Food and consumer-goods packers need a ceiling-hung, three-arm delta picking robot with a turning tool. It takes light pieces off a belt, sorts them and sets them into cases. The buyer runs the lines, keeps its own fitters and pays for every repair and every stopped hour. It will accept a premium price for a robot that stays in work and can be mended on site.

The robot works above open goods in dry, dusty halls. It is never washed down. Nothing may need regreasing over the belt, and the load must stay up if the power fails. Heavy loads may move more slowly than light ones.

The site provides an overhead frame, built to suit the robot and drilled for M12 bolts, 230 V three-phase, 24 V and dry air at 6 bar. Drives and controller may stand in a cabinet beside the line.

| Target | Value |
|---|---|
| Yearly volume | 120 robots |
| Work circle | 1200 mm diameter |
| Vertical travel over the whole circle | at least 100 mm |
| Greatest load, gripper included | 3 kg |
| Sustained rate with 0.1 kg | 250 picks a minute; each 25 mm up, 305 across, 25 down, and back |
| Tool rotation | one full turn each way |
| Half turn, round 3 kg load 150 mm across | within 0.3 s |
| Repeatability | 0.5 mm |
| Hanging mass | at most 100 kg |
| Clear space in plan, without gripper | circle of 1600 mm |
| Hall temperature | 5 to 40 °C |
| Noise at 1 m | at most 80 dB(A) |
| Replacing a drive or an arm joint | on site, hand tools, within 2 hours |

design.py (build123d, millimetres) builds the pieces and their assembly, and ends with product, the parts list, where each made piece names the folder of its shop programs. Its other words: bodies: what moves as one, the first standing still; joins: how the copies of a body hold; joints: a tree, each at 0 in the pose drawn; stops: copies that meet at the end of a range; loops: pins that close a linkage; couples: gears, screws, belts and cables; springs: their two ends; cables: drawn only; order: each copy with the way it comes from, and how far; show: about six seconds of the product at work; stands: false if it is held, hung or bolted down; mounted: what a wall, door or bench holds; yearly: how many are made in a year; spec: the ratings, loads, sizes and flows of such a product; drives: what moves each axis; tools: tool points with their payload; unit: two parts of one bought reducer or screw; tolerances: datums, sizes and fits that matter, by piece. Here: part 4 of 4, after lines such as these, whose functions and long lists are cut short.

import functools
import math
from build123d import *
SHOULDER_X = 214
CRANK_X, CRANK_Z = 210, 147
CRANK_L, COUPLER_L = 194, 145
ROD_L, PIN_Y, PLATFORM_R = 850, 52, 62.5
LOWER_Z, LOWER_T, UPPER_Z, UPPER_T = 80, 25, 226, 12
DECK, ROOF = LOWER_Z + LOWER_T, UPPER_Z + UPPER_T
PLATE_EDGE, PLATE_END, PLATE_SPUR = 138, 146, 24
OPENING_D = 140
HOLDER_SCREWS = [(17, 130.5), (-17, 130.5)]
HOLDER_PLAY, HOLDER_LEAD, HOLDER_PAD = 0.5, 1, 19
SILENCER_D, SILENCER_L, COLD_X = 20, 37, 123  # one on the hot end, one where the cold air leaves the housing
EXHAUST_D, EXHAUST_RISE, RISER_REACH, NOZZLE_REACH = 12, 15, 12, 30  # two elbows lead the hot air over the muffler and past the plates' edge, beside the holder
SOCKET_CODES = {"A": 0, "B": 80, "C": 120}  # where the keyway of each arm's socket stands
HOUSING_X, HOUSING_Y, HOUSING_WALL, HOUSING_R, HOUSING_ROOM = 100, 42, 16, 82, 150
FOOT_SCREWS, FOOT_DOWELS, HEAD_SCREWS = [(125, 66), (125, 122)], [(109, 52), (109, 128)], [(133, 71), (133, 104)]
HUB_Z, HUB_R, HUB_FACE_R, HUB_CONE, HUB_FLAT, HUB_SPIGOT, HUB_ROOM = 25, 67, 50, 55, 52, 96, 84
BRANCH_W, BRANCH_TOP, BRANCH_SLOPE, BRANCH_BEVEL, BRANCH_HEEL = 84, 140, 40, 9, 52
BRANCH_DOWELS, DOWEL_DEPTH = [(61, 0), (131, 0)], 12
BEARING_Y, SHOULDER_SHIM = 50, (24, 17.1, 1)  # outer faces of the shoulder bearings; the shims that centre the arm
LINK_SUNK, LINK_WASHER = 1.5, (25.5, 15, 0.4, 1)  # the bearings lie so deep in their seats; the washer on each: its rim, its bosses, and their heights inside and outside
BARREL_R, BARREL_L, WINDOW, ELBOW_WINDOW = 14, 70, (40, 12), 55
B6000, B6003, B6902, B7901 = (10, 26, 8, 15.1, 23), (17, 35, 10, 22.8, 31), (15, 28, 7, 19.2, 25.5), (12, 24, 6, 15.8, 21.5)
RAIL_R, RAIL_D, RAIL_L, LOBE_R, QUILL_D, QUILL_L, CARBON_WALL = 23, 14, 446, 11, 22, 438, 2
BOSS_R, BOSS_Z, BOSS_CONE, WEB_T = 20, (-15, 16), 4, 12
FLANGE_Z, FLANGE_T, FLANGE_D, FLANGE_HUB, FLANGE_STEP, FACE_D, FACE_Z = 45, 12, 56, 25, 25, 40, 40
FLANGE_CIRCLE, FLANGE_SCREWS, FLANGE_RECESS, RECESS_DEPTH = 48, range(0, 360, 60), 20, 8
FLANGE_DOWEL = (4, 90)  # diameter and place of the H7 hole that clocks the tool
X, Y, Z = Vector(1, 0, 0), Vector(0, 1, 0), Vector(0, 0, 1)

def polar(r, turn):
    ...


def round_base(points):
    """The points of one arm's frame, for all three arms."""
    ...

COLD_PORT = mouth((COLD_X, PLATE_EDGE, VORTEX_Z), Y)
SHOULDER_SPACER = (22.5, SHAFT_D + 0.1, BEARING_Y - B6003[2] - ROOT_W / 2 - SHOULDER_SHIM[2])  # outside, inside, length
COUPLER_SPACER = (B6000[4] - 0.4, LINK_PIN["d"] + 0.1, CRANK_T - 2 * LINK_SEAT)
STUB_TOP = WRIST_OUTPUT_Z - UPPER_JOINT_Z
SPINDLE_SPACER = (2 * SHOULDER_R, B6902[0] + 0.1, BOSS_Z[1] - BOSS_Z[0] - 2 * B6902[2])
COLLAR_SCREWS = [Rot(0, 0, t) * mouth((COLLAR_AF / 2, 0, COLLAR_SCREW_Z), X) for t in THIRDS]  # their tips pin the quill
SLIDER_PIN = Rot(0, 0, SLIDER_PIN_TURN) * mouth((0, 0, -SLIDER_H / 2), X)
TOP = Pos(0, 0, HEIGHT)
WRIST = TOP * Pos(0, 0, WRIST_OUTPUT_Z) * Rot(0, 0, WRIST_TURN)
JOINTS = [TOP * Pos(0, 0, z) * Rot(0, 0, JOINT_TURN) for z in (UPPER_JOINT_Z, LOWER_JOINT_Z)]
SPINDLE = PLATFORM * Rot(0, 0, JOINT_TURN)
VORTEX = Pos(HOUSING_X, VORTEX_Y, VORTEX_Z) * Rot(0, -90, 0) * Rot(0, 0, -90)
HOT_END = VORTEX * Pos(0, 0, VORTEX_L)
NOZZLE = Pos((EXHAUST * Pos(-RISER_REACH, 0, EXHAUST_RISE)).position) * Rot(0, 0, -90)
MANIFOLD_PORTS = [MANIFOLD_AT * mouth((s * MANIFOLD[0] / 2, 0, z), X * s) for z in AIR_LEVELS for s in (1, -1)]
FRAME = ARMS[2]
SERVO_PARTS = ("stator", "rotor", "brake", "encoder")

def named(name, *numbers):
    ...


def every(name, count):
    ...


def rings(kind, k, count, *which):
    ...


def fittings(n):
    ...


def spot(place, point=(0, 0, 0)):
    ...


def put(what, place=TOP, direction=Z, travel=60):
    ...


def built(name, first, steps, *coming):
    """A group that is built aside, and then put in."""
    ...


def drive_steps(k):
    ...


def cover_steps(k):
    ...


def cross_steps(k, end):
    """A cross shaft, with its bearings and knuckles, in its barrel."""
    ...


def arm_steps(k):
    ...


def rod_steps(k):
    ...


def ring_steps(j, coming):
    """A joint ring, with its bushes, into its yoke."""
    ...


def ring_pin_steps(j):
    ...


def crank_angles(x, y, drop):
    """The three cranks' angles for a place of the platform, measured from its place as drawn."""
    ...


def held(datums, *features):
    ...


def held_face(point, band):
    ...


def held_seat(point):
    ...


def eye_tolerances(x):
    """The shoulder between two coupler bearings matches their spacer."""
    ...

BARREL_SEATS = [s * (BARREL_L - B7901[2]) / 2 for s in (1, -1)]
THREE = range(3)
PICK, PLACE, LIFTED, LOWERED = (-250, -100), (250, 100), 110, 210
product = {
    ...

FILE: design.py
    "order": [
        {"put": ["Lower plate-1"]},
        *built("hub", ["Hub-1"], [put([f"Wrist reducer {part}-1" for part in ("case", "output", "input")], travel=90), put(every("Wrist reducer screw", 4), travel=90),
                                  put(["Stub dowel-1"], TOP, -Z)], TOP, -Z),
        put(every("Hub screw", 3), TOP, -Z, 80), put(["Solenoid valve-1"]), put(every("Valve screw", 2)), put(["Earth ring terminal-1"]), put(["Earth screw-1"]), put(every("Crank buffer", 3)),
        *built("manifold", ["Air manifold-1"], [*(put(fittings(n), port) for n, port in enumerate(MANIFOLD_PORTS, 4)), put(["Pressure switch-1"])]),
        put(every("Manifold screw", 2)),
        *(step for k in THREE for step in drive_steps(k)),
        *built("roof", ["Upper plate-1"], [
            put(every("Panel post", 3), TOP, -Z), put(named("Post screw", 1, 3, 5)),
            *built("panel", ["Socket panel-1"], [put([*(f"Power socket {code}-1" for code in SOCKET_CODES), "Signal socket-1", "Air inlet-1"])], TOP, -Z), put(named("Post screw", 2, 4, 6), TOP, -Z),
        ], TOP, Z, 120),
        put(every("Housing head screw", 6)), put([f"Wrist servo {part}-1" for part in SERVO_PARTS], travel=180), put(every("Wrist servo screw", 4), travel=170),
        put(["Wrist power socket-1"], WRIST, -X, 25), put(["Wrist clamp screw-1"], WRIST, -Y, 170),
        *(step for k in THREE for step in cover_steps(k)),
        put(["Drive stub-1"], TOP, -Z), put(every("Stub screw", 4), TOP, -Z),
        *(step for k in THREE for step in arm_steps(k)),
        *built("telescope", ["Head yoke-1"], [
            put(every("Telescope rail", 3), TOP, -Z), put(every("Rail plug", 3), TOP, -Z),
            *built("quill", ["Telescope quill-1"], [put(["Telescope slider-1"]), put(["Slider pin-1"], SLIDER_PIN), put(every("Rail bush", 3)), put(["Slider buffer-1"], TOP, -Z, QUILL_L)], TOP, -Z, RAIL_L),
            *built("guide", ["Telescope guide-1"], [put(["Quill bush-1"])], TOP, -Z, 100), put(every("Guide screw", 3), TOP, -Z), put(["Guide buffer-1"], TOP, -Z), put(["Foot yoke-1"], TOP, -Z),
            *(put(named("Collar screw", n), JOINTS[1] * screw) for n, screw in enumerate(COLLAR_SCREWS, 1)), *ring_steps(0, Z), *ring_steps(1, -Z),
        ], TOP, -Z), *ring_pin_steps(0),
        *built("platform", ["Platform-1"], [
            put(rings("Spindle", 0, 2, 1)), put(["Spindle-1"]), put(["Bearing spacer-1"], TOP, -Z), put(rings("Spindle", 0, 2, 2), TOP, -Z), put(["Flange key-1"], SPINDLE, X, 8),
            *(put([name], TOP, -Z) for name in ("Tool flange-1", "Spindle washer-1", "Spindle screw-1")), *(step for k in THREE for step in cross_steps(k, 1)),
        ], TOP, -Z), *ring_pin_steps(1),
        *(step for k in THREE for step in rod_steps(k)),
    ],
    "show": [{"move": {**crank_angles(*place, drop), "wrist": turn}, "seconds": seconds} for place, drop, turn, seconds in [
        ((0, 0), LIFTED, 0, 0.6), (PICK, LIFTED, -180, 0.8), (PICK, LOWERED, -180, 0.5), (PICK, LIFTED, -180, 0.5), (PLACE, LIFTED, 180, 1.2),
        (PLACE, LOWERED, 180, 0.5), (PLACE, LIFTED, 180, 0.5), ((0, 0), LIFTED, 0, 0.8), ((0, 0), 0, 0, 0.6)]],
    "stands": False,
    "mounted": every("Mounting pad", 3),
    "spec": {"grams": 80000, "volts": 230, "watts": 6400, "ip": 20,
             "mates": [["Tool flange-1", f"PCD {FLANGE_CIRCLE}"], ["Mounting pad-1", "M12"]],
             "flows": [{"of": "air", "bar": 6, "in": spot(MANIFOLD_PORTS[0], (0, 0, -8)), "out": spot(MANIFOLD_PORTS[3], (0, 0, -8)), "bore": 6},
                       {"of": "air", "bar": 0.1, "in": spot(FRAME * VORTEX, (0, 0, 20)), "out": spot(FRAME * COLD_PORT, (0, 0, SILENCER_L - 2)), "bore": 5},
                       {"of": "air", "bar": 0.1, "in": spot(FRAME * HOT_END, (0, 0, -25)), "out": spot(FRAME * NOZZLE, (2 - NOZZLE_REACH, 0, EXHAUST_RISE)), "bore": 5}]},
    "tolerances": {
        "Shoulder branch": {"general": "ISO 2768-mK", "datums": [[BRANCH_TOP - 15, 0, LOWER_Z], [*BRANCH_DOWELS[0], LOWER_Z - 5], [*BRANCH_DOWELS[1], LOWER_Z - 5]],
                            "features": [{"at": [SHOULDER_X, s * (BEARING_Y - 5), 0], "size": "H7", "position": 0.05, "ra": 0.8} for s in (1, -1)]},
        "Drive housing": {"general": "ISO 2768-mK", "datums": [[HOUSING_X + 10, (HOUSING_Y + PLATE_EDGE) / 2, DECK], [*FOOT_DOWELS[0], DECK + 5], [*FOOT_DOWELS[1], DECK + 5]],
                          "features": [{"at": [CRANK_X, HOUSING_Y + 8, CRANK_Z], "size": "H7", "position": 0.1, "ra": 1.6}, {"at": [HOUSING_X + 10, HEAD_SCREWS[0][1], UPPER_Z], "place": 0.05}]},
        "Lower plate": held([(HUB_SPIGOT, 0, 0)], held_face((HUB_SPIGOT, 0, LOWER_T), 0.05)),
        "Upper plate": held([(OPENING_D, 0, 0)], held_face((OPENING_D, 0, UPPER_T), 0.05)),
        "Holder": held([(0, HOLDER_SCREWS[0][1], LOWER_Z)], held_face((0, HOLDER_SCREWS[0][1], ROOF + HOLDER_PLAY), 0.1)),
        "Crank": eye_tolerances(CRANK_L), "Arm lug": eye_tolerances(0),
        "Tool flange": held([(*polar(FLANGE_CIRCLE / 2, 30), -FLANGE_Z), (0, 0, -(FLANGE_Z + FACE_Z) / 2)], held_seat((0, 0, -(FLANGE_Z + FACE_Z) / 2)),
                            held_seat((*polar(FLANGE_CIRCLE / 2, FLANGE_DOWEL[1]), FLANGE_T / 2 - FLANGE_Z))),
        "Drive stub": held([(0, 0, STUB_TOP), (0, 0, STUB_TOP + 1)], held_seat((0, 0, STUB_TOP + 1))),
        "Platform": held([(B6902[1] / 2 - 0.6, 0, BOSS_Z[0] + B6902[2])], held_face((B6902[1] / 2 - 0.6, 0, BOSS_Z[1] - B6902[2]), 0.02), *(held_seat((0, 0, z)) for z in (BOSS_Z[0] + 3, BOSS_Z[1] - 3)),
                         *(held_seat((*p, 0)) for p in round_base([(PLATFORM_R, y) for y in BARREL_SEATS]))),
        "Elbow fitting": held([(0, B7901[2] - BARREL_L / 2, B7901[1] / 2 - 0.6)], *(held_seat((0, y, 0)) for y in BARREL_SEATS)),
        **{name: held([(size[0] / 2 - 1, 0, 0)], held_face((size[0] / 2 - 1, 0, size[2]), 0.02))
           for name, size in (("Bearing spacer", SPINDLE_SPACER), ("Shoulder spacer", SHOULDER_SPACER))},
        "Coupler spacer": held([(LINK_WASHER[1] / 2 - 1, 0, 0)], held_face((LINK_WASHER[1] / 2 - 1, 0, COUPLER_SPACER[2]), 0.02)),
    },
}
